**Kick-off: standard-size radio-control servo**

Radio-set brands that buy our components want a standard-size servo for boats, cars and aircraft that get wet. It turns a horn to the angle that the radio's pulse commands. Plan for 100,000 a year.

**Performance at 4.8 V**
- 4 kg at 10 mm from the axis, at stall, for seconds at a time. The load pulls sideways at the top of the shaft.
- 250 degrees a second without load.
- 0.10 N m held without a time limit.
- At least 50 degrees each way for pulses of 1.52 ± 0.6 ms. A wrong pulse or a hand on the horn must not damage the position feedback.
- Free play at the horn under 1.5 degrees.

**Must fit**
- Tray opening 40 x 20.5 mm, four 2 mm screws on a 47.2 x 10 mm pattern, mounted softly against engine vibration.
- Horns with a 25-tooth, 6 mm spline, 4 mm deep, held by a 2.6 mm tapping screw.
- Receiver pins 0.64 mm square at 2.54 mm, in a keyed three-way socket up to 100 mm away.
- A four-cell pack that can spare 1 A for each servo.

**Limits**
- 43 mm overall height, 45 g with lead.
- Rain, spray and oily exhaust, -10 to 50 °C. Immersion is not required.
- Customers open servos to repair them, so the case must come apart and seal again.

**Cost**
Factory cost of 9 dollars at most, with lead and plug.

**What we have**
Our works runs die casting, plastics and rubber moulding, presses, automatic lathes, gear cutting, plating, circuit assembly and a toolroom. Regular suppliers cover powder metal, small motors, bearings, springs, sensors, fasteners, seals, cable, labels and extrusions. New tools are acceptable if the volume pays for them.

**Design reasoning**

**What 4 kg at 10 mm does to the shaft**

The load is 39 N, so the output must give 0.39 N m. The pull acts at the top of the spline, and the gear teeth push on the same shaft with about 56 N. These two forces size the bearings. Holding 0.10 N m is a separate case, set by motor heat and plastic creep.

**A ratio with little room to move**

The tray opening limits the case to about 20 mm wide. I choose 19.5 x 38.5 mm with 1 mm walls, which takes an upright brushed motor of 16 mm diameter and 15 mm length. It gives 2.6 mN m at stall and 10,700 rpm.

I allow 0.64 efficiency for the gears, 0.012 N m for the shaft seal and 3 % of speed for its drag. Torque then needs a ratio of at least (0.392 + 0.012) / (0.0026 x 0.64) = 243. Speed allows at most 10,700 x 0.97 x 6 / 250 = 249. I take 248.

Three stages would need 6.3:1 each. A last wheel with 57 teeth of module 0.6 would be 34 mm across, in a case that can offer about 17.4 mm inside. Four stages fit: 8:47, 10:45, 8:25 and 9:27. The last wheel is 17 mm across its tips, and the walls are relieved round it.

**Stacking the train on two pins**

The first three stages share one centre distance, 8.25 mm, so the three gears between motor and output ride on just two 1.2 mm hardened pins. The last stage spans 10.8 mm to the output. The rear pin stands on a hood over the motor pinion, and the second gear is hollow to cover that hood. This puts the rear pin on the motor's axis and keeps the whole servo 39.5 mm high.

**Acetal teeth, and what stall costs them**

Brass gears would stand stall better. The four moulded gears hold nearly 2 cm³, so brass would add about 13 g and break the 45 g limit. It would also mean cutting or sintering the teeth. I use acetal, moulded, and ream the three bores that run on the pins.

Module and face width grow with the load. The last stage carries 0.41 N m / 8.1 mm = 51 N on 4.7 mm of face. I estimate 65 MPa at the worst root at stall and 22 MPa at the lasting torque, still to be tested. Acetal yields at 70, but under 60 at 50 °C, and bears about 30 for good.

Of the gears, only the motor pinion is brass. It is pressed on a 1 mm shaft with 0.44 mm between bore and tooth root, where acetal would creep loose.

**One ball bearing, not two**

The upper bearing is centred at 32.25 mm height and the lower one at 22.9 mm, so they are 9.35 mm apart. At worst the upper one sees 39 x 16.6 / 9.35 = 69 N from the horn and 15 N from the teeth (51 N / cos 25° = 56 N, 2.45 mm above the lower bearing), 84 N in all. A 6 x 10 x 2.5 mm ball bearing is rated at about 200 N static, to be confirmed with the supplier.

The lower one sees up to 72 N. A second ball bearing would work, but the cost aim decides against it. A sintered bronze bush on a sintered steel sleeve carries 72 / (7.2 x 2.4) = 4.2 MPa between the chamfers, at under 50 rpm. Sized faces hold its play to 0.02 mm.

The output is one acetal moulding: wheel, journal and spline. Bending at the ball bearing is 39 x 7.25 = 283 N mm on a 20.8 mm³ section, or 14 MPa. The twist adds 392 / 41.6 = 9 MPa of shear, which makes about 21 MPa together, before the notches of the spline.

**Keeping the horn's knocks out of the feedback**

The simplest layout fixes the gear rigidly to the potentiometer's shaft. Every side knock and the 0.2 mm of end float would then reach the wiper. I give the potentiometer its own bearing under the gear deck and pass little but rotation to it. A clip of 0.25 mm phosphor bronze grips its flats and presses on the ends of a socket in the gear.

A tab under the output gear meets two blocks on the deck at 90 degrees each way. The potentiometer turns 110 each way, so it never reaches its own ends. Commands reach 55 degrees.

**Three case parts and four long screws**

A two-part case would need a loose plate for the gear deck, and gear centres would then depend on one more fit. Instead the middle case includes the deck, the motor's seat, both pin seats and the spigot for the output sleeve. One mould sets the centres at the lower end of every gear's axis.

All three parts are PA6-GF30, stiff at 1 mm walls and resistant to oil. Moulds suit 100,000 a year, though the costing must show that they pay. They ask for draft: 0.5 degrees on the middle case's long walls, 1 on the upper case's. Four 1.7 x 27 mm thread-forming screws pass through cover and middle case and cut over 5 mm into the upper case.

Each ear carries two rubber grommets in open-ended seats. Brass eyelets inside them stop the tray screws from crushing the rubber.

**Closing every path for water**

An O-ring of 0.8 mm cord seals the shaft, squeezed about 20 %. A thin O-ring is stretched round a closed step at the upper seam, so it stays put while the case closes. The lower seam is broken by the lead, so an O-ring cannot run round it. There a polyurethane bead is cured in the cover's groove, and the lead's rubber bushing presses on the bead's two ends. Small rings sit under the screw heads, and a bead of sealant covers the bushing's top and sides.

**Board and wires**

The board lies flat between motor and cover. The motor's tabs are soldered straight into it, and a foam pad holds it against the motor's plastic cap. A comparator on it opens the motor's bridge for a moment whenever more than 0.93 A flows, read across 0.02 ohm. An ordinary comparator can be 5 mV off, or 0.005 / 0.02 = 0.25 A, which could cut the stall torque or overload the pack. I take a current-sensing type, at most 0.5 mV or 0.025 A off, which is 3 %; the resistor and the threshold may add 2 % together. The resistor takes at most 0.86 x 0.02 / 4.8 = 0.4 % of the stall torque. The lead is a ribbon of three 1.2 mm wires, about 125 mm long outside the case. Three thin wires with a slack loop reach the potentiometer. No wire crosses a moving joint.

Motor, potentiometer, ball bearing, pins, screws, O-rings and contacts are bought.

**Building and opening it**

1. Press the sleeve on the middle case and the pinion on the motor. Fit motor, potentiometer and wired board from below.
2. Tilt the first gear in under the hood, press in both pins, then add the second, output and third gears with grease.
3. Fit the upper gasket and the upper case with its shaft ring and bearing.
4. Trim neutral at 1.52 ms with the cover off, then fit cover, rings and screws.
5. Add nameplate, grommets, eyelets, sealant and plug.

For service, the four screws release the cover and the upper case. The ball bearing slips off the journal, so the gears stay in place. Taking off the cover also means cutting the sealant bead and laying a new one.

**Check against the brief**

- **4 kg at 10 mm:** not met at 50 °C, else to be tested. The motor gives 0.40 against 0.39 N m by calculation, a margin of 2 % that rests on the assumed gear efficiency. The last stage's teeth are near yield, and acetal is weaker still at 50 °C, where stall would bend them. The four moulded gears need a stronger resin such as PEEK; wear, shrinkage and price are to be worked out, and so is friction, which could use up the 2 %. At 50 °C the motor's copper also resists 12 % more, which leaves 0.0026 / 1.12 x 248 x 0.64 - 0.012 = 0.36 N m. The motor must therefore give 3.2 mN m at the same speed, or 0.44 N m at the output when warm. Magnets weaken in the heat, the copper warms further during the stall, and lead and bridge lose some volts. These losses have to be worked out before the motor is chosen, since the 1 A supply leaves little room above 3.2. Whether the motor's size allows it is to be confirmed with the supplier, and whether the new teeth bear 65 x 3.2 / 2.6 = 80 MPa at stall, and 65 x 0.98 / 0.7 = 91 MPa at -10 °C, where the motor draws up to 0.98 A, is to be tested. The model below still lacks the new resin and the stronger motor, and both hold up its release.
- **250 degrees a second:** to be tested. It comes to 251 by calculation, so a slow motor or stiff grease would miss it. The supplier must guarantee 10,700 rpm as the minimum.
- **0.10 N m held:** to be tested at 50 °C. The design allows 0.13 N m, at 0.24 A and 0.4 W in the motor.
- **50 degrees each way:** to be tested. The design aims at 55, set by resistors on the board.
- **Feedback protected:** met for travel, with stops at 90 degrees against 110. The stop tab's strength is to be worked out for the stronger motor's stall, and tested against a hard twist of the horn.
- **Free play under 1.5 degrees:** to be tested; I estimate 1.3.
- **Tray opening:** met, 38.5 x 19.5 mm in 40 x 20.5. The lead's bushing stands out 6.4 mm, so that end goes in first, at a tilt.
- **Screw pattern, horns, plug:** met in size. On a 4 mm spline, a horn pushed down the full 4 mm would meet the case's boss, so the spline stands 4.5 mm above it. That leaves 0.5 - 0.2 = 0.3 mm after end float, to be tested, and puts 2 N more on the ball bearing. A tray drilled at 48 mm puts each screw 0.4 mm off, which the eyelet's play and the rubber must absorb.
- **Vibration:** to be tested.
- **Height and mass:** met as drawn, 39.5 of 43 mm and 39.7 of 45 g. The stronger motor may add 5.3 g at most.
- **Supply:** not shown yet. The stronger motor stalls at 0.7 x 3.2 / 2.6 = 0.86 A, but at -10 °C its copper resists 12 % less, which makes 0.86 / 0.88 = 0.98 A. A reversal at full speed would then draw up to 2 x 0.98 = 2.0 A for an instant, so the board's limit cuts in at 0.93 A, or at 0.93 x 1.05 = 0.98 A if it is 5 % off. That is to be tested, and the board's own current, still to be worked out, must fit in the 0.02 A left.
- **Lead reach:** met, about 125 mm against 100.
- **Spray, oil and temperature:** to be tested.
- **Opening and resealing:** met for opening. Resealing needs fresh sealant at the lead, and its tightness is to be tested.
- **Cost:** not costed. Moulded gears and case, and the single ball bearing, serve it. Parts, tools and assembly must be added up against 9 dollars before release, with the new resin and motor.

The main weakness is overload. There is no clutch, the current limit lies above the stall current except in the cold, and stall brings the teeth close to yield. Repeated stalls or a crash will wear out the gears. Stripped teeth could drop an aircraft on someone, so the new gears must survive repeated stalls in a test. Crash damage stays open: the brands have to be asked whether fitting new gears after each crash will do. If not, the train needs a clutch, at a price in mass and cost.

design.py (build123d, millimetres) builds the pieces and their assembly, and ends with product, the parts list, where each made piece names the folder of its shop programs. Its other words: bodies: what moves as one, the first standing still; joins: how the copies of a body hold; joints: a tree, each at 0 in the pose drawn; flexible: thin and springy; stops: copies that meet at the end of a range; couples: gears, screws, belts and cables; cables: drawn only; order: each copy with the way it comes from, and how far; show: about six seconds of the product at work; in_place: wound, tied or threaded where it sits; yearly: how many are made in a year; spec: the ratings, loads, sizes and flows of such a product; turn: leaves its place by turning; drives: what moves each axis; tools: tool points with their payload. Part 1 of 2:

FILE: design.py
"""Standard-size analog radio-control servo with indirect potentiometer drive: 4 kg cm at stall, 250 deg/s at 4.8 V.

x runs across the case, y along it with the lead at -y. The three case parts share one datum: the middle of the cover's underside.
"""

import math
from collections import namedtuple

from build123d import *


# ---- Case
CASE_W, CASE_L, CORNER_R = 19.5, 38.5, 1.25
WALL, DRAFT = 1.0, 0.5
SLOPE = math.tan(math.radians(DRAFT))
LOW_SEAM, SEAM, TOP = 1.8, 21.6, 33.3
UPPER_W, UPPER_L, UPPER_DRAFT = 19.3, 38.3, 1.0
SHOULDER, NOSE_Y, TAIL, CREASE_Y, CREASE_R = 29.9, -16.65, 30.3, 0.6, 8  # the top falls to the shoulder in front and to the tail behind
SEAM_BREAK, COVER_EDGE_R, EDGE_R = 0.1, 0.5, 0.25
BOSS_TOP, BOSS_FOOT_R, BOSS_TOP_R = 34.8, 7.45, 5.5
RIM_R, RIM_GROOVE, CROWN = 5.15, 0.15, 35.0  # a fine groove parts the boss's rim from its low crown
TICK_R, TICK_L, TICK_W, TICK_H, TICK_STEP = 8.1, 0.8, 0.4, 0.2, 30
PLINTH_W, PLINTH_L, PLINTH_Y, PLINTH_TOP, PLINTH_R = 17.4, 12.1, 7.95, 33.45, 1.2
PLINTH_SPREAD = (0.45, 0.3, 1.8)  # at the sides, the front and the rear, down at the shoulder
BUMP_R, SCOOP_R, SCOOP_DEPTH, GUTTER_Y = 2.05, 2.8, 0.2, 1.1  # a shallow gutter runs along the plinth's front and round its bump
PLATE_W, PLATE_L, PLATE_Y, PLATE_R, PLATE_T = 16.3, 10.8, 8.1, 0.8, 0.2
FLOOR, CEILING, DECK_UNDER, DECK = 0.8, 32.2, 18.0, 19.2
LIP_T, LIP_H, LIP_PLAY, LIP_CHAMFER = 0.8, 1.0, 0.1, 0.2
STEP_H, REGISTER_H, REGISTER_PLAY, REGISTER_R = 0.6, 1.4, 0.03, 1.0  # a closed step carries the upper gasket, and four lips on it line up the gearbox
STEP_TOP, REGISTER_TOP, INNER_W, INNER_L = SEAM + STEP_H, SEAM + REGISTER_H, UPPER_W - 2 * WALL, UPPER_L - 2 * WALL
REGISTER_W, REGISTER_L = INNER_W - 2 * REGISTER_PLAY, INNER_L - 2 * REGISTER_PLAY
CORD_D, GROOVE_W, GROOVE_H = 0.5, 0.6, 0.4  # seam gaskets, squeezed 20 %
LEAD_IN, ROOT_R = 0.3, 0.3  # chamfers of seats and spigots, inside corners

# ---- Case screws
SCREW_X, SCREW_Y, POST_R = 7.1, 16.6, 2.0
SCREW_D, SCREW_L, SCREW_THREAD, SCREW_HEAD_D, SCREW_HEAD_H = 1.7, 27, 7, 3.2, 0.8
SCREW_CLEAR_D, SCREW_PILOT_D, SCREW_PILOT_L, SCREW_SEAT = 1.8, 1.4, 6.8, 0.85
SCREW_WAIST = (LOW_SEAM + STEP_TOP) / 2
SCREW_RING_CORD, SCREW_RING_SEAT_D, SCREW_RING_SEAT_H = 0.4, 2.65, 0.32
SCREW_PLACES = [(sx * SCREW_X, sy * SCREW_Y) for sy in (-1, 1) for sx in (-1, 1)]

# ---- Mounting ears: standard servo pattern, four holes at 47.2 x 10
MOUNT_X, MOUNT_Y = 5.0, 23.6
SEAT_D, SEAT_MOUTH = 4.5, 3.8  # inside the grommets
EAR_Z, EAR_T = 25.3, 2.4
EAR_W, EAR_END = 17.7, 25.3  # inside the grommets
TONGUE_W, TONGUE_END, TONGUE_BEVEL = 2.4, 25.7, 0.4
RIB_T, RIB_END, RIB_TOP = 1.0, 22.6, 29.6
GROMMET_W, GROMMET_L, GROMMET_H, GROMMET_R, GROMMET_EDGE_R = 8.5, 6.5, 4.0, 0.6, 0.3
GROMMET_OFFSET = (0.5, -0.6)  # its middle from its hole: outward, and toward the case
EYELET_D, EYELET_T, EYELET_L = 3.0, 0.35, 3.6
EYELET_FLANGE_D, EYELET_BEND_R, EYELET_GRIP = 4.4, 0.35, 0.1

# ---- Gear train: four spur stages, 248 : 1
# The moulded stages have 25 degree teeth and contact ratios of 1.2 to 1.3, which stay over 1.1 with all play taken up.
# Their roots, notch included, see 22 MPa at the lasting torque and 65 at stall, in acetal homopolymer that bears 30 for good and yields at 70.
# Backlash and the play of bores and bush leave the output about 1.3 degrees of lost motion.
Stage = namedtuple("Stage", "module pinion wheel shift face angle addendum root_gap backlash relief", defaults=[0])  # shift, addendum, root gap and relief in modules
FIRST = Stage(0.3, 8, 47, 0.35, 0.9, 20, 1.0, 0.25, 0.06)
SECOND = Stage(0.3, 10, 45, 0.2, 1.5, 25, 0.95, 0.2, 0.05)
THIRD = Stage(0.5, 8, 25, 0.2, 2.8, 25, 0.95, 0.15, 0.04)
LAST = Stage(0.6, 9, 27, 0.25, 4.7, 25, 0.95, 0.15, 0.03, 0.05)  # the relief sets the teeth of both gears back, since the pressed-in bush and warmth spread the wheel
WHEEL_GAP, END_FLOAT = 0.25, 0.1  # between wheels, and at each thrust face
OUTPUT_Y = -9.1
CENTRE_Y = OUTPUT_Y + LAST.module * (LAST.pinion + LAST.wheel) / 2
MOTOR_Y = CENTRE_Y + FIRST.module * (FIRST.pinion + FIRST.wheel) / 2
CENTRE_SEAT_L = 2.0  # through the deck, down to the partition
FIRST_Z = DECK_UNDER + CENTRE_SEAT_L + END_FLOAT  # undersides of the four wheels
SECOND_Z = FIRST_Z + FIRST.face + WHEEL_GAP
FINAL_Z = SECOND_Z + SECOND.face + WHEEL_GAP
THIRD_Z = FINAL_Z + LAST.face + WHEEL_GAP
TRAIN_TOP = THIRD_Z + THIRD.face
PIN_D, GEAR_BORE, PIN_BOSS_R = 1.2, 1.23, 1.6  # the bores are reamed
PIN_PRESS_D, PIN_SEAT_D = 1.19, 1.21  # the pins are pressed into the middle case; the upper case slips over them and shuts them in
CENTRE_PIN_L, REAR_PIN_L = 14.5, 10
PIN_TOP = DECK_UNDER + CENTRE_PIN_L
HOOD_R, HOOD_INNER_R, HOOD_CEILING, HOOD_ROOF, HOOD_TOP = 2.8, 1.85, 21.9, 22.8, 24.9
HOOD_JAMB, HOOD_WINDOW = 0.95, (5.4, 1.95)
DRUM_R, DRUM_WALL = 4.2, 1.1
DISH_R, DISH_DEPTH = 4.3, 1.0  # the centre pin's upper boss reaches into the third wheel
WHEEL_ROOM_R, WHEEL_NOTCH_W = 8.7, 6.6  # walls and lips give way to the final wheel

SPLINE_D, SPLINE_ROOT_D, SPLINE_TEETH, SPLINE_TOP, HORN_HOLE_D = 5.95, 5.5, 25, 39.5, 2.1  # a horn pushed down its full 4 mm stays clear of the crown
HORN_SINK_D, HORN_SINK_DEPTH = 3.5, 0.3
HORN_HOLE_L = 7.5
BEARING_BORE, BEARING_D, BEARING_W, RACE_T = 6.0, 10.0, 2.5, 0.6  # MR106
BEARING_SEAT_D, JOURNAL_D = 9.96, 5.99  # pressed into the upper case, it slips over the journal
BEARING_Z = TRAIN_TOP + WHEEL_GAP
SHAFT_RING_CORD, SHAFT_RING_SEAT_D, SHAFT_RING_SEAT_H, SHAFT_CLEAR_D = 0.8, 7.25, 1.0, 6.25  # squeezed 20 %
COLLAR_D = 7.2
FINAL_RECESS = (4.4, 5.7, 1.7)  # inner radius, outer radius, depth
SPIGOT_D, PEDESTAL_R, PEDESTAL_TOP, DECK_RIB_TOP = 4.2, 3.3, 21.3, 20.4
SLEEVE_D, BUSH_D, BUSH_L, BUSH_PLAY = 7.2, 10.2, 3.0, 0.02  # both running faces are sized
SLEEVE_GRIP, BUSH_GRIP = 0.02, 0.1  # both are also shut in between the deck and the gear's shoulder
CRUSH, CRUSH_RIB_R, CRUSH_RIBS = 0.1, 0.3, 12  # ribs hold the sleeve without closing the spigot's bore
SLEEVE_BORE = SPIGOT_D - SLEEVE_GRIP
SINTER_CHAMFER, SINTER_LAND = 0.2, 0.15
OUTPUT_FLOAT = 0.2  # a pull on the horn goes by the collar into the ball bearing, a push by the gear's shoulder into the sleeve's end
HUB_Z, HUB_R, SPIGOT_TOP = PEDESTAL_TOP + OUTPUT_FLOAT, 6.0, PEDESTAL_TOP + BUSH_L - OUTPUT_FLOAT
TRAVEL, COMMAND = 90, 55  # each way: to the stops, and under the longest and shortest pulses, 1.52 +- 0.6 ms
TAB_W, TAB_R, TAB_DROP, STOP_X, STOP_L, STOP_TOP = 2.0, 7.5, 1.5, 6.2, 3.0, 22.5

# ---- Drive plate: each jaw and wing presses with 1.6 N, which carries 3 mN m without lifting; the potentiometer takes 1 at most
Leg = namedtuple("Leg", "width lean")  # lean: outward from upright, in degrees
JAW, WING = Leg(2.4, -15), Leg(1.8, 8)
DRIVE_T, DRIVE_BEND_R, DRIVE_RELIEF, LEG_L, TIP_L, TIP_ANGLE = 0.25, 0.5, 0.15, 3.4, 0.5, 30
SOCKET_W, SOCKET_L, SOCKET_R, SOCKET_TOP = 3.9, 4.8, 0.7, 30.0  # drawn free, the legs stand 0.17 into the socket's ends and the shaft's flats

# ---- Motor, potentiometer and amplifier
MOTOR_D, MOTOR_L, MOTOR_SHAFT_D, MOTOR_SHAFT_L = 16.0, 15.0, 1.0, 3.5
MOTOR_CAP_D, MOTOR_CAP_H = 15.4, 1.0  # the plastic brush cap keeps the can off the board
MOTOR_CAN_L = MOTOR_L - MOTOR_CAP_H
MOTOR_BOSS_D, MOTOR_BOSS_H, MOTOR_HOLE_X, MOTOR_HOLE_L, MOTOR_PLAY, MOTOR_BOSS_PLAY = 4.0, 1.0, 5.0, 2.4, 0.1, 0.03
MOTOR_SEAT_D = MOTOR_BOSS_D + MOTOR_BOSS_PLAY  # the front boss in this seat sets the first stage's centres
MOTOR_TAB_X, MOTOR_TAB, MOTOR_TAIL_D, MOTOR_TAIL_H = 5.6, (0.25, 1.0, 1.5), 4.0, 0.7
ARMATURE_D, ARMATURE_L, ARMATURE_Z, COMMUTATOR_D, COMMUTATOR_L = 11.0, 8.0, 3.2, 3.0, 2.5
MOTOR_SCREW_D, MOTOR_SCREW_L, MOTOR_SCREW_HEAD, MOTOR_SCREW_CLEAR_D = 1.6, 3, (2.8, 0.8), 1.8
PINION_L, PINION_BORE, PINION_CHAMFER = 2.0, 0.985, 0.15
PINION_Z = DECK_UNDER + MOTOR_SHAFT_L - PINION_L
POT_D, POT_H, POT_COLLAR_D, POT_COLLAR_H, POT_PLAY = 12.0, 4.5, 4.5, 1.5, 0.1
POT_SHAFT_D, POT_FLATS, POT_SHAFT_TOP, POT_LUG_X, POT_LUG_D, POT_LUG_H = 2.5, 1.6, 27.0, 4.6, 1.2, 0.6
POT_TAG, POT_TAG_PITCH, POT_TAG_X = (0.3, 1.0, 1.5), 2.0, -4.6
POT_SCREW_R, POT_SCREW_ANGLE, POT_BOSS_R, POCKET_H, POT_EAR_W, POT_EAR_T = 7.8, 20, 1.8, 3.0, 3.2, 0.5
POT_SCREW_D, POT_SCREW_L, POT_SCREW_HEAD, POT_PILOT_D, POT_PILOT_L = 1.7, 4, (3.2, 1.4), 1.35, 4.3
POT_Z = DECK_UNDER - POT_H
POT_SCREW_PLACES = [(s * POT_SCREW_R * math.sin(math.radians(POT_SCREW_ANGLE)), OUTPUT_Y + s * POT_SCREW_R * math.cos(math.radians(POT_SCREW_ANGLE))) for s in (-1, 1)]
BOARD_W, BOARD_FRONT, BOARD_REAR, BOARD_T, BOARD_NOTCH, BOARD_NOTCH_R = 15.4, -14.4, 17.2, 0.8, 2.9, 1.0
BOARD_TOP = DECK_UNDER - MOTOR_L
BOARD_Z = BOARD_TOP - BOARD_T
TAB_HOLE_D, LEAD_HOLE_D, SENSOR_HOLE_D, CHIP_HOLE_D = 1.2, 0.8, 0.6, 0.7
CHIP_BODY, CHIP_PITCH, CHIP_PLACE = (19.0, 2.8, 8.3), 1.27, (-0.3, -4.8, -50)  # the M51660L's upright zigzag package stands aslant: x, y, turn
TIMER_X, TIMER_Y, TIMER_PITCH = 0.6, 0, 2.5  # the timing capacitor's leads
LEAD_PAD_PITCH, LEAD_PAD_Y, SENSOR_PAD_X = 2.0, -12.6, -6.5
PARTITION_Y, PARTITION_H, LEDGE_Y, LEDGE_X = MOTOR_Y - MOTOR_D / 2 - 0.65, 5.0, -13.4, 6.8  # the partition ends above the upright servo chip
REST_W, REST_L = 1.2, 1.3  # two rests run from the cover's screw bosses under the ledges, and the board's front lies between them
TRIMMER_PLACE, TRIMMER_RELIEF, TRIMMER_RELIEF_DEPTH = (-3.6, -8.7), 5.5, 0.1  # the cover's floor keeps off the trimmer's rotor
PAD_W, PAD_L, PAD_T, PAD_Y = 8.0, 7.0, 2.0, 11.5  # self-adhesive; squeezed 30 %, it holds the board against the motor's cap

# ---- Lead
WIRE_D, LEAD_Z = 1.2, 1.9
SENSOR_WIRE_D, SLACK_R, SLACK_TURN = 0.7, 2.2, -20  # a loop, turned away from the servo chip, lets the board come out
BUSHING_ROOT, BUSHING_TIP, BUSHING_COLLAR_L, BUSHING_L, BUSHING_R = (6.2, 3.2), (4.9, 2.4), 1.5, 6.4, 0.5
BUSHING_NECK, BUSHING_FLANGE_W, BUSHING_FLANGE_T, BUSHING_GRIP = (5.2, 2.4), 6.8, 0.9, 0.3  # the neck's rubber is squeezed 16 to 20 % onto the lead
BEAD = [(0, 10.4, 4.8), (0.6, 10.0, 4.65), (1.1, 8.8, 4.3), (1.45, 7.0, 3.7)]  # from the wall, width, height
PLUG_T, PLUG_W, PLUG_L, PLUG_PITCH = 2.7, 8.1, 12.8, 2.54
KEY_T, KEY_H, KEY_L = 0.7, 1.5, 10.0
WINDOW_Y, WINDOW_L, WINDOW_W = 7.0, 3.0, 1.4
CHANNEL_W, CHANNEL_DEPTH = 1.0, 0.25  # across the plug, along the windows' front ends
CAVITY, CAVITY_L, PIN_ENTRY = (1.5, 1.8), 11.9, 0.9
CONTACT, CONTACT_L, LANCE = (1.2, 1.5), 10.5, (0.5, 1.0, 2.2)
PLUG_PLACE = Location((36.7, -25.6, 9.9), (-9, -29, 56))
# The lead's middle wire from the bushing to the plug: x, y, z, and the roll of the ribbon from upright.
LEAD_WAY = [
    (-2.2, -30.6, 5.9, 30), (-4.4, -35.9, 12.0, 5), (-4.4, -41.8, 16.5, -15), (-2.0, -48.0, 20.0, -25),
    (3.9, -55.1, 23.0, -30), (10.0, -60.2, 25.0, -30), (15.6, -62.3, 26.0, -25), (22.6, -62.0, 26.0, -15),
    (30.2, -62.0, 26.0, -5), (36.2, -59.7, 25.0, 5), (40.7, -54.3, 23.0, 5), (44.0, -45.7, 19.0, -10),
    (45.3, -37.5, 15.5, -30), (43.6, -32.0, 13.0, -25),
]

OUTPUT_AXIS = Axis((0, OUTPUT_Y, 0), (0, 0, 1))
UP = (Align.CENTER, Align.CENTER, Align.MIN)
DOWN = (Align.CENTER, Align.CENTER, Align.MAX)


# ---- Sketches and bodies that several pieces share

def polar(radius, angle):
    return radius * math.cos(angle), radius * math.sin(angle)


def side_faces(builder):
    return [face for face in builder.faces() if abs(face.normal_at().Z) < 0.5]


def gear_outline(stage, teeth, shift, first_tooth):
    """Involute spur teeth with fully rounded roots; first_tooth is the direction of one tooth, in degrees."""
    module, pressure = stage.module, math.radians(stage.angle)
    pitch = module * teeth / 2
    base, tip, root = pitch * math.cos(pressure), pitch + module * (stage.addendum + shift), pitch - module * (stage.addendum + stage.root_gap - shift)
    foot = root + 0.35 * module
    start = max(base, foot)
    radii = [foot, *(start + (tip - start) * (k / 4) ** 1.5 for k in range(5))]

    def half_angle(radius):
        roll = math.acos(min(base / radius, 1))
        thickness = math.pi / 2 + 2 * shift * math.tan(pressure) - stage.backlash / module / 2
        return thickness / teeth + math.tan(pressure) - pressure - math.tan(roll) + roll

    step = 2 * math.pi / teeth
    with BuildSketch() as outline:
        with BuildLine():
            for tooth in range(teeth):
                middle = math.radians(first_tooth) + tooth * step
                rising = [polar(r, middle - half_angle(r)) for r in radii]
                falling = [polar(r, middle + half_angle(r)) for r in radii]
                for flank in (rising, falling):
                    if start > foot:
                        Line(*flank[:2])
                    Spline(*flank[1:])
                Line(rising[-1], falling[-1])
                ThreePointArc(falling[0], polar(root, middle + step / 2), polar(foot, middle + step - half_angle(foot)))
        make_face()
    return outline.sketch


def pinion_outline(stage, toward):
    """A pinion, with a tooth toward its wheel."""
    return gear_outline(stage, stage.pinion, stage.shift - stage.relief, toward)


def wheel_outline(stage, toward):
    """A wheel, with a gap toward its pinion."""
    return gear_outline(stage, stage.wheel, -stage.shift - stage.relief, toward + 180 / stage.wheel)


def recess_section(recess, face_z):
    """The ring that is cored out of a wheel's upper face."""
    inner, outer, depth = recess
    with BuildSketch(Plane.XZ) as section:
        Polygon((inner, face_z), (inner + 0.1, face_z - depth), (outer - 0.1, face_z - depth), (outer, face_z), align=None)
        fillet(section.vertices().group_by(Axis.Y)[0], LEAD_IN)
    return section.sketch


def room_outline(width, length):
    """The inside of a case part, between its four corner posts."""
    with BuildSketch() as outline:
        Rectangle(width, length)
        with GridLocations(2 * (SCREW_X + POST_R), 2 * (SCREW_Y + POST_R), 2, 2):
            RectangleRounded(4 * POST_R, 4 * POST_R, POST_R, mode=Mode.SUBTRACT)
        fillet([v for v in outline.vertices() if math.isclose(abs(v.X), width / 2) or math.isclose(abs(v.Y), length / 2)], ROOT_R)
    return outline.sketch


def lip_outline(width, length):
    """Four straight lips that enter a room of this size between its posts."""
    with BuildSketch() as outline:
        with GridLocations(width - 2 * LIP_PLAY - LIP_T, 0, 2, 1):
            Rectangle(LIP_T, 2 * (SCREW_Y - POST_R - ROOT_R))
        with GridLocations(0, length - 2 * LIP_PLAY - LIP_T, 1, 2):
            Rectangle(2 * (SCREW_X - POST_R - ROOT_R), LIP_T)
    return outline.sketch


def groove_outline(width, length):
    """The gasket's groove round a room of this size."""
    with BuildSketch() as outline:
        RectangleRounded(width + 2 * GROOVE_W, length + 2 * GROOVE_W, REGISTER_R + GROOVE_W)
        RectangleRounded(width, length, REGISTER_R, mode=Mode.SUBTRACT)
    return outline.sketch


def roof_profile(inset):
    """The side view of the upper case, drawn in by inset at its sloping ends."""
    end = UPPER_L / 2 - (SHOULDER - SEAM) * math.tan(math.radians(UPPER_DRAFT))
    nose, tail = (TOP - SHOULDER) / (end + NOSE_Y), (TOP - TAIL) / (end - CREASE_Y)
    top = CEILING if inset else TOP
    nose_z, tail_z = (TOP - inset * math.hypot(1, rise) for rise in (nose, tail))
    reach = end + WALL
    with BuildSketch(Plane.YZ) as profile:
        Polygon(
            (-reach, SEAM), (reach, SEAM), (reach, tail_z - (reach - CREASE_Y) * tail), (CREASE_Y + (tail_z - top) / tail, top),
            (NOSE_Y + (top - nose_z) / nose, top), (-reach, nose_z - (reach + NOSE_Y) * nose), align=None)
        fillet(profile.vertices().group_by(Axis.Y)[-1].sort_by(Axis.X)[-1], CREASE_R)
    return profile.sketch


def upper_room():
    """The gear room of the upper case."""
    with BuildPart() as room:
        with BuildSketch(Plane.XY.offset(REGISTER_TOP)):
            add(room_outline(INNER_W, INNER_L))
        extrude(amount=TOP - REGISTER_TOP)
        draft(side_faces(room), Plane.XY.offset(REGISTER_TOP), UPPER_DRAFT)
        extrude(roof_profile(WALL), amount=CASE_W, both=True, mode=Mode.INTERSECT)
        with BuildSketch(Plane.XY.offset(SHOULDER - WALL)):
            with Locations((0, PLINTH_Y - WALL)):
                RectangleRounded(PLINTH_W - 2 * WALL, PLINTH_L, PLINTH_R)
        extrude(amount=CEILING - SHOULDER + WALL, taper=DRAFT)
        with BuildSketch(Plane.XY.offset(SEAM)):
            add(room_outline(INNER_W, INNER_L))
        extrude(amount=REGISTER_H)
        with BuildSketch(Plane.XY.offset(SEAM)):
            RectangleRounded(INNER_W, INNER_L, REGISTER_R)
        extrude(amount=STEP_H)
    return room.part


def lower_room():
    """The room under the deck, with its partition, board ledges and potentiometer pocket."""
    with BuildPart() as room:
        with BuildSketch(Plane.XY.offset(LOW_SEAM)):
            add(room_outline(CASE_W - 2 * WALL, CASE_L - 2 * WALL))
        extrude(amount=DECK_UNDER - LOW_SEAM)
        draft(side_faces(room), Plane.XY.offset(LOW_SEAM), DRAFT)
        with Locations((0, MOTOR_Y, DECK_UNDER)):
            depth, pocket = DECK_UNDER - LOW_SEAM, MOTOR_D / 2 + MOTOR_PLAY
            Cone(pocket + depth * SLOPE, pocket, depth, align=DOWN)
        with BuildSketch(Plane.XY.offset(DECK_UNDER)):
            with Locations((0, PARTITION_Y)):
                Rectangle(CASE_W, 1.1 * WALL)
        extrude(amount=-PARTITION_H, taper=DRAFT, mode=Mode.SUBTRACT)
        with BuildSketch(Plane.XY.offset(DECK_UNDER)):
            with Locations((0, LEDGE_Y)), GridLocations(LEDGE_X + CASE_W / 2, 0, 2, 1):
                Rectangle(CASE_W / 2 - LEDGE_X, 1.1 * WALL)
        extrude(amount=BOARD_TOP - DECK_UNDER, taper=DRAFT, mode=Mode.SUBTRACT)
        with BuildSketch(Plane.XY.offset(DECK_UNDER)):
            with Locations((0, OUTPUT_Y)):
                Circle((POT_D + POT_PLAY) / 2 + WALL)
        extrude(amount=-POCKET_H, taper=DRAFT, mode=Mode.SUBTRACT)
        with Locations(*[(x, y, DECK_UNDER) for x, y in POT_SCREW_PLACES]):
            Cone(POT_BOSS_R, POT_BOSS_R + POT_H * SLOPE, POT_H - POT_EAR_T, align=DOWN, mode=Mode.SUBTRACT)
        with Locations((0, OUTPUT_Y, DECK_UNDER)):
            Cone((POT_D + POT_PLAY) / 2 + POT_H * SLOPE, (POT_D + POT_PLAY) / 2, POT_H, align=DOWN)
    return room.part


def bushing_seat():
    """The notch that middle case and cover leave for the bushing's neck and flange."""
    width, height = BUSHING_NECK
    with BuildPart() as seat:
        with Locations((0, -CASE_L / 2 + WALL, LEAD_Z)):
            Box(width, 3 * WALL, height, align=(Align.CENTER, Align.MAX, Align.CENTER))
            Box(BUSHING_FLANGE_W + 4 * LIP_PLAY, BUSHING_FLANGE_T + WALL / 2, height, align=(Align.CENTER, Align.MIN, Align.CENTER))
    return seat.part


# ---- Case

def make_upper_case():
    with BuildPart() as case:
        # Body, chamfered at the nose and sloped at the tail
        with BuildSketch(Plane.XY.offset(SEAM)):
            Rectangle(UPPER_W, UPPER_L)
        extrude(amount=TOP - SEAM + WALL, taper=UPPER_DRAFT)
        extrude(roof_profile(0), amount=CASE_W, both=True, mode=Mode.INTERSECT)
        fillet([e for e in case.edges() if abs(e.center().X) > 1 and e.center().Z > SEAM + 1], CORNER_R)

        # Nameplate plinth, with the bump that backs the centre pin
        with BuildSketch(Plane.XY.offset(TOP - SCOOP_DEPTH)) as gutter:
            with Locations((0, GUTTER_Y)):
                Rectangle(CASE_W, 2 * SCOOP_R, align=(Align.CENTER, Align.MIN))
            with Locations((0, CENTRE_Y)):
                Circle(SCOOP_R)
            fillet([v for v in gutter.vertices() if math.isclose(v.Y, GUTTER_Y) and abs(v.X) < SCOOP_R], 2 * EDGE_R)
        extrude(amount=WALL, mode=Mode.SUBTRACT)
        side, front, rear = PLINTH_SPREAD
        with BuildSketch(Plane.XY.offset(SHOULDER)):
            with Locations((0, PLINTH_Y + (rear - front) / 2)):
                RectangleRounded(PLINTH_W + 2 * side, PLINTH_L + front + rear, PLINTH_R + side)
        with BuildSketch(Plane.XY.offset(PLINTH_TOP)):
            with Locations((0, PLINTH_Y)):
                RectangleRounded(PLINTH_W, PLINTH_L, PLINTH_R)
        loft(ruled=True)
        with Locations((0, CENTRE_Y, PLINTH_TOP)):
            Cylinder(BUMP_R, WALL, align=DOWN)
        with BuildSketch(Plane.XY.offset(PLINTH_TOP)):
            with Locations((0, PLATE_Y)):
                RectangleRounded(PLATE_W + 2 * LIP_PLAY, PLATE_L + 2 * LIP_PLAY, PLATE_R)
        extrude(amount=-PLATE_T, mode=Mode.SUBTRACT)

        # Output boss with its rim, crown and travel ticks
        with Locations((0, OUTPUT_Y, TOP)):
            Cone(BOSS_FOOT_R, BOSS_TOP_R, BOSS_TOP - TOP, align=UP)
        fillet(case.edges().group_by(Axis.Z)[-1], 2 * EDGE_R)
        with Locations((0, OUTPUT_Y, BOSS_TOP - RIM_GROOVE)):
            Cylinder(RIM_R, RIM_GROOVE, align=UP, mode=Mode.SUBTRACT)
        with BuildSketch(Plane.XZ.offset(-OUTPUT_Y)):
            with BuildLine():
                Polyline((SHAFT_RING_SEAT_D / 2, CROWN), (0, CROWN), (0, BOSS_TOP - RIM_GROOVE), (RIM_R - RIM_GROOVE, BOSS_TOP - RIM_GROOVE))
                TangentArc((SHAFT_RING_SEAT_D / 2, CROWN), (RIM_R - RIM_GROOVE, BOSS_TOP - RIM_GROOVE), tangent=(1, 0))
            make_face()
        revolve(axis=OUTPUT_AXIS)
        with BuildSketch(Plane.XY.offset(TOP + TICK_H)):
            with Locations((0, OUTPUT_Y)):
                for side_angle in (0, 180):
                    with PolarLocations(TICK_R, 5, side_angle - 2 * TICK_STEP, 5 * TICK_STEP):
                        SlotOverall(TICK_L, TICK_W)
                with Locations((0, TICK_W / 2 - BOSS_FOOT_R)):
                    Circle(0.75 * TICK_W)
        extrude(amount=-2 * TICK_H)

        # Mounting ears with open grommet seats, and their ribs
        with BuildSketch(Plane.XY.offset(EAR_Z)):
            RectangleRounded(EAR_W, 2 * EAR_END, GROMMET_R)
            RectangleRounded(TONGUE_W, 2 * TONGUE_END, LEAD_IN)
            with GridLocations(2 * MOUNT_X, 2 * MOUNT_Y, 2, 2):
                Circle(SEAT_D / 2, mode=Mode.SUBTRACT)
            with GridLocations(2 * MOUNT_X, 2 * MOUNT_Y + SEAT_D, 2, 2):
                Rectangle(SEAT_MOUTH, SEAT_D, mode=Mode.SUBTRACT)
        extrude(amount=EAR_T / 2, both=True)
        with BuildSketch(Plane.YZ):
            with Locations((0, EAR_Z + EAR_T / 2)), GridLocations(2 * TONGUE_END, 0, 2, 1):
                RegularPolygon(TONGUE_BEVEL, 4)
        extrude(amount=TONGUE_W, both=True, mode=Mode.SUBTRACT)
        with BuildSketch(Plane.YZ):
            root, ear_top = UPPER_L / 2 - WALL / 3, EAR_Z + EAR_T / 2
            Polygon((-RIB_END, ear_top), (RIB_END, ear_top), (root, RIB_TOP), (-root, RIB_TOP), align=None)
        extrude(amount=RIB_T / 2, both=True)

        # Gear room, bearing housing and pin seats
        add(upper_room(), mode=Mode.SUBTRACT)
        with Locations((0, OUTPUT_Y, BEARING_Z)):
            Cylinder(BEARING_D / 2 + WALL, CEILING - BEARING_Z, align=UP)
        with Locations((0, OUTPUT_Y, SEAM)):
            height = THIRD_Z - SEAM
            Cone(WHEEL_ROOM_R + height * SLOPE, WHEEL_ROOM_R, height, align=UP, mode=Mode.SUBTRACT)
        for y, mouth in ((CENTRE_Y, TRAIN_TOP - DISH_DEPTH + END_FLOAT), (MOTOR_Y, TRAIN_TOP + END_FLOAT)):
            with Locations((0, y, mouth)):
                Cylinder(PIN_BOSS_R, CEILING - mouth, align=UP)
                Cylinder(PIN_SEAT_D / 2, PIN_TOP + END_FLOAT - mouth, align=UP, mode=Mode.SUBTRACT)
                Cone(PIN_SEAT_D / 2 + LEAD_IN, PIN_SEAT_D / 2, LEAD_IN, align=UP, mode=Mode.SUBTRACT)
        seat, shoulder = BEARING_SEAT_D / 2, BEARING_Z + BEARING_W
        with BuildSketch(Plane.XZ.offset(-OUTPUT_Y)):
            Polygon(
                (0, BEARING_Z), (seat + LEAD_IN, BEARING_Z), (seat, BEARING_Z + LEAD_IN), (seat, shoulder), (BEARING_D / 2 - RACE_T, shoulder),
                (BEARING_D / 2 - RACE_T, shoulder + END_FLOAT), (SHAFT_RING_SEAT_D / 2, shoulder + END_FLOAT),
                (SHAFT_RING_SEAT_D / 2, shoulder + SHAFT_RING_SEAT_H), (SHAFT_CLEAR_D / 2, shoulder + SHAFT_RING_SEAT_H),
                (SHAFT_CLEAR_D / 2, CROWN), (0, CROWN), align=None)
        revolve(axis=OUTPUT_AXIS, mode=Mode.SUBTRACT)

        # Gasket rebate and screw pilots
        with BuildSketch(Plane.XY.offset(SEAM)):
            add(groove_outline(INNER_W, INNER_L))
        extrude(amount=GROOVE_H, mode=Mode.SUBTRACT)
        with Locations(*[(x, y, STEP_TOP) for x, y in SCREW_PLACES]):
            Cylinder(SCREW_PILOT_D / 2, SCREW_PILOT_L, align=UP, mode=Mode.SUBTRACT)
            Cone(SCREW_D / 2, SCREW_PILOT_D / 2, LEAD_IN, align=UP, mode=Mode.SUBTRACT)
    return case.part


def make_middle_case():
    with BuildPart() as case:
        with BuildSketch(Plane.XY.offset(LOW_SEAM)):
            RectangleRounded(CASE_W, CASE_L, CORNER_R)
        extrude(amount=SEAM - LOW_SEAM, taper=DRAFT)
        chamfer(case.edges().group_by(Axis.Z)[-1], SEAM_BREAK)

        # The register and the sunken gear deck
        with BuildSketch(Plane.XY.offset(SEAM)):
            RectangleRounded(REGISTER_W, REGISTER_L, REGISTER_R)
        extrude(amount=REGISTER_H)
        chamfer(case.edges().group_by(Axis.Z)[-1], LIP_CHAMFER)
        with BuildSketch(Plane.XY.offset(DECK)):
            add(room_outline(REGISTER_W - 2 * LIP_T, REGISTER_L - 2 * LIP_T))
        extrude(amount=REGISTER_TOP - DECK, mode=Mode.SUBTRACT)
        with Locations(*[(x, y, STEP_TOP) for x, y in SCREW_PLACES]):
            Box(2 * (POST_R + ROOT_R + LIP_PLAY), 2 * (POST_R + ROOT_R + LIP_PLAY), REGISTER_H, align=UP, mode=Mode.SUBTRACT)
        with BuildSketch(Plane.XY.offset(STOP_TOP)):
            with Locations((0, OUTPUT_Y)):
                Circle(WHEEL_ROOM_R)
                Rectangle(CASE_W, WHEEL_NOTCH_W)
                Rectangle(WHEEL_NOTCH_W, CASE_W)
        extrude(amount=REGISTER_H, mode=Mode.SUBTRACT)
        add(lower_room(), mode=Mode.SUBTRACT)

        # Output pedestal and spigot, stop blocks and their ribs
        with Locations((0, OUTPUT_Y, DECK)):
            Cylinder(PEDESTAL_R, PEDESTAL_TOP - DECK, align=UP)
            Cylinder(SPIGOT_D / 2, SPIGOT_TOP - DECK, align=UP)
        chamfer(case.edges().group_by(Axis.Z)[-1], LEAD_IN)
        with Locations((0, OUTPUT_Y, PEDESTAL_TOP)), PolarLocations((SLEEVE_BORE + CRUSH) / 2 - CRUSH_RIB_R, CRUSH_RIBS):
            Cylinder(CRUSH_RIB_R, SPIGOT_TOP - PEDESTAL_TOP - LEAD_IN, rotation=(0, 0, 180), align=UP)
        stop_w = (REGISTER_W - LIP_T) / 2 - STOP_X
        with Locations((0, OUTPUT_Y + TAB_W / 2 + WALL, DECK)):
            Box(REGISTER_W - LIP_T, WALL, DECK_RIB_TOP - DECK, align=UP)
        with Locations((0, OUTPUT_Y + (TAB_W + STOP_L) / 2, DECK)), GridLocations(2 * STOP_X + stop_w, 0, 2, 1):
            Box(stop_w, STOP_L, STOP_TOP - DECK, align=UP)
        with Locations((0, OUTPUT_Y, DECK_UNDER)):
            Cylinder((POT_COLLAR_D + POT_PLAY) / 2, POT_COLLAR_H + POT_PLAY, align=UP, mode=Mode.SUBTRACT)
            Cone(POT_COLLAR_D / 2 + LEAD_IN, POT_COLLAR_D / 2, LEAD_IN, align=UP, mode=Mode.SUBTRACT)
            Cylinder(POT_SHAFT_D / 2 + POT_PLAY, TRAIN_TOP - DECK, align=UP, mode=Mode.SUBTRACT)
            with Locations((POT_LUG_X, 0)):
                Cylinder((POT_LUG_D + POT_PLAY) / 2, POT_LUG_H + POT_PLAY, align=UP, mode=Mode.SUBTRACT)
        with Locations(*[(x, y, POT_Z + POT_EAR_T) for x, y in POT_SCREW_PLACES]):
            Cylinder(POT_PILOT_D / 2, POT_PILOT_L, align=UP, mode=Mode.SUBTRACT)
            Cone(POT_SCREW_D / 2, POT_PILOT_D / 2, LEAD_IN, align=UP, mode=Mode.SUBTRACT)

        # Hood over the motor pinion, open toward the first gear; it carries the rear pin
        with Locations((0, MOTOR_Y, DECK)):
            Cylinder(HOOD_R, HOOD_ROOF - DECK, align=UP)
            Cylinder(PIN_BOSS_R, HOOD_TOP - DECK, align=UP)
        with BuildSketch(Plane.XY.offset(DECK)):
            with Locations((0, MOTOR_Y - HOOD_JAMB)):
                Rectangle(*HOOD_WINDOW, align=(Align.CENTER, Align.MAX))
            with Locations((0, MOTOR_Y)):
                Circle(PIN_BOSS_R, mode=Mode.SUBTRACT)
        extrude(amount=HOOD_ROOF - DECK, mode=Mode.SUBTRACT)
        with BuildSketch(Plane.XY.offset(DECK_UNDER)):
            with Locations((0, MOTOR_Y)):
                Circle(MOTOR_SEAT_D / 2)
                with Locations((0, -HOOD_JAMB)):
                    Rectangle(*HOOD_WINDOW, align=(Align.CENTER, Align.MAX), mode=Mode.INTERSECT)
                Circle(HOOD_INNER_R)
        extrude(amount=HOOD_CEILING - DECK_UNDER, mode=Mode.SUBTRACT)

        # The motor's seat, closed all round its boss, and its screw holes
        with Locations((0, MOTOR_Y, DECK_UNDER)):
            Cylinder(MOTOR_SEAT_D / 2, MOTOR_BOSS_H + MOTOR_PLAY, align=UP, mode=Mode.SUBTRACT)
            Cone((MOTOR_SEAT_D + LEAD_IN) / 2, MOTOR_SEAT_D / 2, LEAD_IN / 2, align=UP, mode=Mode.SUBTRACT)
            with GridLocations(2 * MOTOR_HOLE_X, 0, 2, 1):
                Cylinder(MOTOR_SCREW_CLEAR_D / 2, DECK - DECK_UNDER, align=UP, mode=Mode.SUBTRACT)

        # Pin seats
        with Locations((0, CENTRE_Y, DECK)):
            Cylinder(PIN_BOSS_R, FIRST_Z - END_FLOAT - DECK, align=UP)
        for y, length, mouth in ((CENTRE_Y, CENTRE_PIN_L, FIRST_Z - END_FLOAT), (MOTOR_Y, REAR_PIN_L, HOOD_TOP)):
            with Locations((0, y, mouth)):
                Cylinder(PIN_PRESS_D / 2, mouth - PIN_TOP + length, align=DOWN, mode=Mode.SUBTRACT)
                Cone(PIN_PRESS_D / 2, (PIN_PRESS_D + LEAD_IN) / 2, LEAD_IN / 2, align=DOWN, mode=Mode.SUBTRACT)

        # Screw holes, drafted from both ends; notch for the bushing
        reach = SCREW_WAIST - LOW_SEAM
        with Locations(*[(x, y, SCREW_WAIST) for x, y in SCREW_PLACES]):
            Cone(SCREW_CLEAR_D / 2, SCREW_CLEAR_D / 2 + reach * SLOPE, reach, align=UP, mode=Mode.SUBTRACT)
            Cone(SCREW_CLEAR_D / 2 + reach * SLOPE, SCREW_CLEAR_D / 2, reach, align=DOWN, mode=Mode.SUBTRACT)
        add(bushing_seat(), mode=Mode.SUBTRACT)
    return case.part


def make_bottom_cover():
    with BuildPart() as cover:
        with BuildSketch():
            RectangleRounded(CASE_W, CASE_L, CORNER_R)
        extrude(amount=LOW_SEAM)
        fillet(cover.edges().group_by(Axis.Z)[0], COVER_EDGE_R)
        chamfer(cover.edges().group_by(Axis.Z)[-1], SEAM_BREAK)

        # Locating lips, well with the trimmer's relief, board rests, gasket groove, and seats for the screw heads and their rings
        inner_w, inner_l = CASE_W - 2 * WALL, CASE_L - 2 * WALL
        with BuildSketch(Plane.XY.offset(LOW_SEAM)):
            add(lip_outline(inner_w, inner_l))
        extrude(amount=LIP_H)
        chamfer([e for e in cover.edges().group_by(Axis.Z)[-1] if abs(e.center().X) > inner_w / 2 - LIP_T / 4 or abs(e.center().Y) > inner_l / 2 - LIP_T / 4], LEAD_IN)
        with BuildSketch(Plane.XY.offset(FLOOR)):
            add(room_outline(inner_w - 2 * (LIP_T + LIP_PLAY), inner_l - 2 * (LIP_T + LIP_PLAY)))
            with Locations(*SCREW_PLACES):
                Circle(SCREW_HEAD_D / 2 + WALL, mode=Mode.SUBTRACT)
        extrude(amount=LOW_SEAM - FLOOR, mode=Mode.SUBTRACT)
        with BuildSketch(Plane.XY.offset(FLOOR)):
            with Locations(TRIMMER_PLACE):
                RectangleRounded(TRIMMER_RELIEF, TRIMMER_RELIEF, WALL)
        extrude(amount=-TRIMMER_RELIEF_DEPTH, taper=45, mode=Mode.SUBTRACT)
        with Locations((0, LEDGE_Y + WALL / 2, FLOOR)), GridLocations(2 * LEDGE_X + REST_W, 0, 2, 1):
            Box(REST_W, REST_L, BOARD_Z - LIP_PLAY - FLOOR, align=(Align.CENTER, Align.MAX, Align.MIN))
        with BuildSketch(Plane.XY.offset(LOW_SEAM)):
            add(groove_outline(inner_w, inner_l))
        extrude(amount=-GROOVE_H, mode=Mode.SUBTRACT)
        add(bushing_seat(), mode=Mode.SUBTRACT)
        with Locations(*SCREW_PLACES):
            Cylinder(SCREW_HEAD_D / 2 + 0.1, SCREW_SEAT, align=UP, mode=Mode.SUBTRACT)
            Cylinder(SCREW_RING_SEAT_D / 2, SCREW_SEAT + SCREW_RING_SEAT_H, align=UP, mode=Mode.SUBTRACT)
            Cylinder(SCREW_CLEAR_D / 2, LOW_SEAM, align=UP, mode=Mode.SUBTRACT)
    return cover.part


def make_nameplate():
    with BuildPart() as plate:
        with BuildSketch():
            RectangleRounded(PLATE_W, PLATE_L, PLATE_R)
        extrude(amount=PLATE_T)
    return plate.part


# ---- Gear train

FIRST_GEAR_H = FINAL_Z - END_FLOAT - FIRST_Z
SECOND_GEAR_H = TRAIN_TOP - SECOND_Z
THIRD_GEAR_H = TRAIN_TOP - FINAL_Z
DRUM_H = THIRD_Z - WHEEL_GAP - SECOND_Z


def make_motor_pinion():
    with BuildPart() as pinion:
        extrude(pinion_outline(FIRST, -90), amount=PINION_L)
        tip = FIRST.module * (FIRST.pinion / 2 + FIRST.addendum + FIRST.shift)
        with Locations((0, 0, PINION_L)):
            Cone(tip + PINION_L - PINION_CHAMFER, tip - PINION_CHAMFER, PINION_L, align=DOWN, mode=Mode.INTERSECT)
        Cylinder(PINION_BORE / 2, PINION_L, align=UP, mode=Mode.SUBTRACT)
    return pinion.part


def make_first_gear(bore=GEAR_BORE):
    with BuildPart() as gear:
        extrude(wheel_outline(FIRST, 90), amount=FIRST.face)
        extrude(pinion_outline(SECOND, 90), amount=FIRST_GEAR_H)
        Cylinder(bore / 2, FIRST_GEAR_H, align=UP, mode=Mode.SUBTRACT)
        Cone(GEAR_BORE / 2 + LEAD_IN / 2, GEAR_BORE / 2, LEAD_IN / 2, align=UP, mode=Mode.SUBTRACT)
    return gear.part


def make_second_gear(bore=GEAR_BORE):
    """The wheel carries its pinion on a hollow drum that covers the hood."""
    hub_z = HOOD_TOP + END_FLOAT - SECOND_Z
    with BuildPart() as gear:
        extrude(wheel_outline(SECOND, -90), amount=SECOND.face)
        Cone(DRUM_R, DRUM_R - 2 * DRUM_H * SLOPE, DRUM_H, align=UP)
        fillet(gear.edges().group_by(Axis.Z)[-1], WALL / 2)
        extrude(pinion_outline(THIRD, -90), amount=SECOND_GEAR_H)
        Cone(DRUM_R - DRUM_WALL, DRUM_R - DRUM_WALL - 2 * (DRUM_H - DRUM_WALL) * SLOPE, DRUM_H - DRUM_WALL, align=UP, mode=Mode.SUBTRACT)
        with Locations((0, 0, hub_z)):
            Cylinder(PIN_BOSS_R, DRUM_H - hub_z, align=UP)
        fillet(gear.edges().filter_by_position(Axis.Z, DRUM_H - DRUM_WALL - END_FLOAT, DRUM_H - DRUM_WALL + END_FLOAT).filter_by(GeomType.CIRCLE), ROOT_R)
        fillet(gear.edges().filter_by_position(Axis.Z, SECOND.face - END_FLOAT, SECOND.face + END_FLOAT).sort_by(SortBy.LENGTH)[-1], ROOT_R)
        with Locations((0, 0, hub_z)):
            Cone(GEAR_BORE / 2 + LEAD_IN, GEAR_BORE / 2, LEAD_IN, align=UP, mode=Mode.SUBTRACT)
        Cylinder(bore / 2, SECOND_GEAR_H, align=UP, mode=Mode.SUBTRACT)
    return gear.part


def make_third_gear(bore=GEAR_BORE):
    """The pinion hangs under its wheel."""
    with BuildPart() as gear:
        extrude(pinion_outline(LAST, -90), amount=THIRD_GEAR_H)
        with BuildSketch(Plane.XY.offset(THIRD_GEAR_H)):
            add(wheel_outline(THIRD, 90))
        extrude(amount=-THIRD.face)
        with Locations((0, 0, THIRD_GEAR_H)):
            Cone(DISH_R - 0.1, DISH_R, DISH_DEPTH, align=DOWN, mode=Mode.SUBTRACT)
        fillet(gear.edges().filter_by_position(Axis.Z, THIRD_GEAR_H - DISH_DEPTH - END_FLOAT, THIRD_GEAR_H - DISH_DEPTH + END_FLOAT).filter_by(GeomType.CIRCLE), ROOT_R)
        Cylinder(bore / 2, THIRD_GEAR_H, align=UP, mode=Mode.SUBTRACT)
        Cone(GEAR_BORE / 2 + LEAD_IN, GEAR_BORE / 2, LEAD_IN, align=UP, mode=Mode.SUBTRACT)
    return gear.part


def make_final_gear():
    """Wheel, journal and spline in one, with the stop tab, the bush's seat and the drive plate's socket below."""
    wheel_z, collar_top, spline_z, top = (z - HUB_Z for z in (FINAL_Z, BEARING_Z, CROWN, SPLINE_TOP))
    with BuildPart() as gear:
        with BuildSketch(Plane.XY.offset(spline_z)):
            step = 2 * math.pi / SPLINE_TEETH
            flanks = ((SPLINE_ROOT_D, -0.42), (SPLINE_D, -0.14), (SPLINE_D, 0.14), (SPLINE_ROOT_D, 0.42))
            Polygon(*[polar(d / 2, (tooth + part) * step - math.pi / 2) for tooth in range(SPLINE_TEETH) for d, part in flanks], align=None)
        extrude(amount=top - spline_z)
        draft(side_faces(gear), Plane.XY.offset(spline_z), DRAFT)
        with Locations((0, 0, top)):
            Cone(SPLINE_D / 2 + top - 0.2, SPLINE_D / 2 - 0.2, top, align=DOWN, mode=Mode.INTERSECT)
        journal = JOURNAL_D / 2
        Cylinder(journal, collar_top + BEARING_W, align=UP)
        with Locations((0, 0, collar_top + BEARING_W)):
            Cone(journal, SPLINE_D / 2 + 0.01, spline_z - collar_top - BEARING_W, align=UP)
        Cone(COLLAR_D / 2 + 2 * collar_top * SLOPE, COLLAR_D / 2, collar_top, align=UP)
        Cylinder(HUB_R, wheel_z, align=UP)
        with BuildSketch(Plane.XY.offset(-TAB_DROP)):
            Rectangle(TAB_W, TAB_R, align=(Align.CENTER, Align.MAX))
            Circle(BUSH_D / 2 + LEAD_IN, mode=Mode.SUBTRACT)
        extrude(amount=TAB_DROP + wheel_z)
        with BuildSketch(Plane.XY.offset(wheel_z)):
            add(wheel_outline(LAST, 90))
        extrude(amount=LAST.face)
        fillet(gear.edges().filter_by_position(Axis.Z, wheel_z + LAST.face - END_FLOAT, wheel_z + LAST.face + END_FLOAT).sort_by(SortBy.LENGTH)[-1], ROOT_R)
        revolve(recess_section(FINAL_RECESS, wheel_z + LAST.face), axis=Axis.Z, mode=Mode.SUBTRACT)
        seat = (BUSH_D - BUSH_GRIP) / 2
        Cylinder(seat, BUSH_L, align=UP, mode=Mode.SUBTRACT)
        Cone(seat + LEAD_IN, seat, LEAD_IN, align=UP, mode=Mode.SUBTRACT)
        depth = SOCKET_TOP - HUB_Z - BUSH_L
        for z, wider in ((0, LEAD_IN), (LEAD_IN, 0), (depth, -depth * SLOPE)):
            with BuildSketch(Plane.XY.offset(BUSH_L + z)):
                RectangleRounded(SOCKET_W + 2 * wider, SOCKET_L + 2 * wider, SOCKET_R + wider)
        loft(ruled=True, mode=Mode.SUBTRACT)
        with Locations((0, 0, top)):
            Cylinder(HORN_HOLE_D / 2, HORN_HOLE_L, align=DOWN, mode=Mode.SUBTRACT)
            Cone(HORN_HOLE_D / 2, HORN_SINK_D / 2, HORN_SINK_DEPTH, align=DOWN, mode=Mode.SUBTRACT)
    return gear.part


def leg_bends(leg):
    """The bend at a leg's root and the one at its tip, in degrees; inward counts positive."""
    return 90 - leg.lean, leg.lean + math.copysign(TIP_ANGLE, leg.lean)


def leg_section(leg, root, plane):
    """From the middle of the plate's back, out to root and down one leg."""
    radius = DRIVE_BEND_R + DRIVE_T / 2
    with BuildSketch(plane) as section:
        with BuildLine():
            way = Line((0, -DRIVE_T / 2), (root, -DRIVE_T / 2))
            for angle, length in zip(leg_bends(leg), (LEG_L, TIP_L)):
                bend = JernArc(way @ 1, way % 1, radius, -angle)
                way = Line(bend @ 1, bend @ 1 + bend % 1 * length)
        trace(line_width=DRIVE_T)
    return section.sketch


def make_drive_plate():
    """A spring clip, its back on z = 0: two jaws grip the potentiometer's flats, and two wings press on the ends of the gear's socket.
    It passes rotation without play, and yields to side and end float."""
    with BuildPart() as plate:
        for leg, other, plane in ((JAW, WING, Plane.XZ), (WING, JAW, Plane.YZ)):
            half = extrude(leg_section(leg, other.width / 2 + DRIVE_RELIEF, plane), amount=leg.width / 2, both=True, mode=Mode.PRIVATE)
            with PolarLocations(0, 2):
                add(half)
        fillet(plate.edges().filter_by(Axis.Z).sort_by_distance((0, 0, 0))[:4], DRIVE_T / 2)
    return plate.part


def ring(bore, outside, length, edge):
    with BuildPart() as part:
        Cylinder(outside / 2, length, align=UP)
        Cylinder(bore / 2, length, align=UP, mode=Mode.SUBTRACT)
        chamfer(part.edges().filter_by(GeomType.CIRCLE), edge)
    return part.part


def pressed_ring(bore, outside):
    """Each chamfer ends in a land, so that the powder punches have no feather edge."""
    with BuildPart() as part:
        with BuildSketch(Plane.XZ):
            with Locations(((bore + outside) / 4, BUSH_L / 2)):
                Rectangle((outside - bore) / 2, BUSH_L - 2 * SINTER_CHAMFER)
                for way in (-1, 1):
                    with Locations(Pos(0, way * (BUSH_L - SINTER_CHAMFER) / 2)):
                        Trapezoid((outside - bore) / 2 - 2 * SINTER_LAND, SINTER_CHAMFER, 45, rotation=90 - 90 * way)
        revolve(axis=Axis.Z)
    return part.part


def make_bearing_sleeve():
    return pressed_ring(SLEEVE_BORE, SLEEVE_D - BUSH_PLAY)


def make_bearing_bush():
    return pressed_ring(SLEEVE_D, BUSH_D)


# ---- Amplifier and its pad

LEAD_PADS = [(k * LEAD_PAD_PITCH, LEAD_PAD_Y) for k in (-1, 0, 1)]  # ground, plus, pulse

SENSOR_PADS = [(SENSOR_PAD_X, OUTPUT_Y + k * POT_TAG_PITCH) for k in (-1, 0, 1)]  # low end, wiper, high end
CHIP_PADS = [tuple((Location((*CHIP_PLACE[:2], 0), CHIP_PLACE[2]) * Pos((k - 6.5) * CHIP_PITCH, CHIP_PITCH if k % 2 else -CHIP_PITCH)).position)[:2] for k in range(14)]
TIMER_PADS = [(TIMER_X + k * TIMER_PITCH, TIMER_Y) for k in (0, 1)]
MOTOR_PADS = [(k * MOTOR_TAB_X, MOTOR_Y) for k in (-1, 1)]
TAIL_HOLE_D = MOTOR_TAIL_D + 0.4


def make_amplifier():
    with BuildPart() as board:
        with BuildSketch() as outline:
            with Locations((0, (BOARD_FRONT + BOARD_REAR) / 2)):
                Rectangle(BOARD_W, BOARD_REAR - BOARD_FRONT)
            with Locations((0, BOARD_REAR)), GridLocations(BOARD_W, 0, 2, 1):
                RectangleRounded(2 * BOARD_NOTCH, 2 * BOARD_NOTCH, BOARD_NOTCH_R, mode=Mode.SUBTRACT)
            for places, hole in (([(0, MOTOR_Y)], TAIL_HOLE_D), (MOTOR_PADS, TAB_HOLE_D), (LEAD_PADS, LEAD_HOLE_D), (SENSOR_PADS, SENSOR_HOLE_D),
                                 (CHIP_PADS + TIMER_PADS, CHIP_HOLE_D)):
                with Locations(*places):
                    Circle(hole / 2, mode=Mode.SUBTRACT)
        extrude(amount=BOARD_T)
    return board.part


def make_insulating_pad():
    with BuildPart() as pad:
        with BuildSketch():
            RectangleRounded(PAD_W, PAD_L, WALL)
        extrude(amount=PAD_T)
    return pad.part


# ---- Mounts and lead

def make_grommet():
    """A rubber pocket that slides over the ear's corner; its neck snaps into the seat. Turned over, it serves the other side."""
    with BuildPart() as grommet:
        with BuildSketch():
            with Locations(GROMMET_OFFSET):
                RectangleRounded(GROMMET_W, GROMMET_L, GROMMET_R)
        extrude(amount=GROMMET_H / 2, both=True)
        fillet(grommet.edges().filter_by(Plane.XY), GROMMET_EDGE_R)
        with BuildSketch():  # the ear's room
            with Locations((EAR_W / 2 - MOUNT_X, EAR_END - MOUNT_Y)):
                RectangleRounded(2 * GROMMET_W, 2 * GROMMET_L, GROMMET_R, align=Align.MAX)
            Circle(SEAT_D / 2, mode=Mode.SUBTRACT)
            Rectangle(SEAT_MOUTH, SEAT_D, align=(Align.CENTER, Align.MIN), mode=Mode.SUBTRACT)
        extrude(amount=EAR_T / 2, both=True, mode=Mode.SUBTRACT)
        Cylinder((EYELET_D - EYELET_GRIP) / 2, GROMMET_H, mode=Mode.SUBTRACT)
    return grommet.part


def make_eyelet():
    bore, outside = EYELET_D / 2 - EYELET_T, EYELET_D / 2
    with BuildPart() as eyelet:
        with BuildSketch(Plane.XZ) as section:
            Polygon((bore, -EYELET_T), (EYELET_FLANGE_D / 2, -EYELET_T), (EYELET_FLANGE_D / 2, 0), (outside, 0), (outside, EYELET_L), (bore, EYELET_L), align=None)
            fillet(section.vertices().sort_by_distance((outside, 0))[0], EYELET_BEND_R)
            fillet(section.vertices().sort_by_distance((bore, -EYELET_T))[0], EYELET_BEND_R + EYELET_T)
        revolve(axis=Axis.Z)
    return eyelet.part


def make_cable_bushing():
    """Along -y from the case wall's outer face."""
    width, height = BUSHING_NECK
    with BuildPart() as bushing:
        with BuildSketch(Plane.XZ):
            RectangleRounded(*BUSHING_ROOT, BUSHING_R)
        extrude(amount=BUSHING_COLLAR_L)
        for along, size in ((BUSHING_COLLAR_L, BUSHING_ROOT), (BUSHING_L, BUSHING_TIP)):
            with BuildSketch(Plane.XZ.offset(along)):
                RectangleRounded(*size, BUSHING_R)
        loft(ruled=True)
        Box(width + BUSHING_GRIP, WALL, height + BUSHING_GRIP, align=(Align.CENTER, Align.MIN, Align.CENTER))  # neck and flange
        with Locations((0, WALL, 0)):
            Box(BUSHING_FLANGE_W, BUSHING_FLANGE_T, height, align=(Align.CENTER, Align.MIN, Align.CENTER))
        with BuildSketch(Plane.XZ):
            Rectangle(2 * WIRE_D, WIRE_D / 2)
            with GridLocations(WIRE_D, 0, 3, 1):
                Circle(WIRE_D / 2)
        extrude(amount=BUSHING_L, both=True, mode=Mode.SUBTRACT)
    return bushing.part


def make_sealant():
    """A bead laid over the bushing's collar, along -y from the case wall."""
    sill = LEAD_Z - BUSHING_ROOT[1] / 2
    with BuildPart() as bead:
        for along, width, top in BEAD:
            with BuildSketch(Plane.XZ.offset(along)):
                with Locations((0, (top + sill) / 2 - LEAD_Z)):
                    RectangleRounded(width, top - sill, 0.2 * width - 0.5)
        loft()
        with BuildSketch(Plane.XZ):
            with Locations((0, -BUSHING_R)):
                RectangleRounded(BUSHING_ROOT[0], BUSHING_ROOT[1] + 2 * BUSHING_R, BUSHING_R)
        extrude(amount=BUSHING_L, mode=Mode.SUBTRACT)
    return bead.part


PLUG_WAYS = [k * PLUG_PITCH for k in (1, 0, -1)]  # ground, plus, pulse


def make_plug_housing():
    """Along +y from its rear face; the key runs beside the pulse contact."""
    with BuildPart() as plug:
        Box(PLUG_T, PLUG_L, PLUG_W, align=(Align.CENTER, Align.MIN, Align.CENTER))
        with Locations((-PLUG_T / 2, 0, -PLUG_W / 2)):
            Box(KEY_T, KEY_L, KEY_H, align=(Align.MIN, Align.MIN, Align.MAX))
        with BuildSketch(Plane.XZ):  # contact cavities and pin entries
            with Locations(*[(0, z) for z in PLUG_WAYS]):
                Rectangle(*CAVITY)
        extrude(amount=-CAVITY_L, taper=DRAFT, mode=Mode.SUBTRACT)
        with BuildSketch(Plane.XZ.offset(-PLUG_L)):
            with Locations(*[(0, z) for z in PLUG_WAYS]):
                Rectangle(PIN_ENTRY + 2 * LEAD_IN, PIN_ENTRY + 2 * LEAD_IN)
        extrude(amount=PLUG_L - CAVITY_L, taper=math.degrees(math.atan2(LEAD_IN, PLUG_L - CAVITY_L)), mode=Mode.SUBTRACT)
        with Locations(*[(-PLUG_T / 2, WINDOW_Y, z) for z in PLUG_WAYS]):
            Box(PLUG_T / 2, WINDOW_L, WINDOW_W, align=(Align.MIN, Align.CENTER, Align.CENTER), mode=Mode.SUBTRACT)
        with Locations((-PLUG_T / 2, WINDOW_Y + WINDOW_L / 2, 0)):
            Box(CHANNEL_DEPTH, CHANNEL_W, PLUG_W, align=(Align.MIN, Align.MAX, Align.CENTER), mode=Mode.SUBTRACT)
    return plug.part


# ---- Bought parts

def make_motor_can():
    """Its front face on z = 0."""
    with BuildPart() as can:
        Cylinder(MOTOR_D / 2, MOTOR_CAN_L, align=DOWN)
        fillet(can.edges().group_by(Axis.Z)[-1], 0.6)
        Cylinder(MOTOR_BOSS_D / 2, MOTOR_BOSS_H, align=UP)
        chamfer(can.edges().group_by(Axis.Z)[-1], LEAD_IN)
        with GridLocations(2 * MOTOR_HOLE_X, 0, 2, 1):
            Cylinder(MOTOR_SCREW_D / 2, MOTOR_HOLE_L, align=DOWN, mode=Mode.SUBTRACT)
        with Locations((0, 0, -ARMATURE_Z + WALL / 2)):
            Cylinder(ARMATURE_D / 2 + 0.2, MOTOR_CAN_L, align=DOWN, mode=Mode.SUBTRACT)
        with Locations((0, 0, MOTOR_BOSS_H)):
            Cylinder(MOTOR_SHAFT_D / 2 + 0.02, MOTOR_L, align=DOWN, mode=Mode.SUBTRACT)
    return can.part
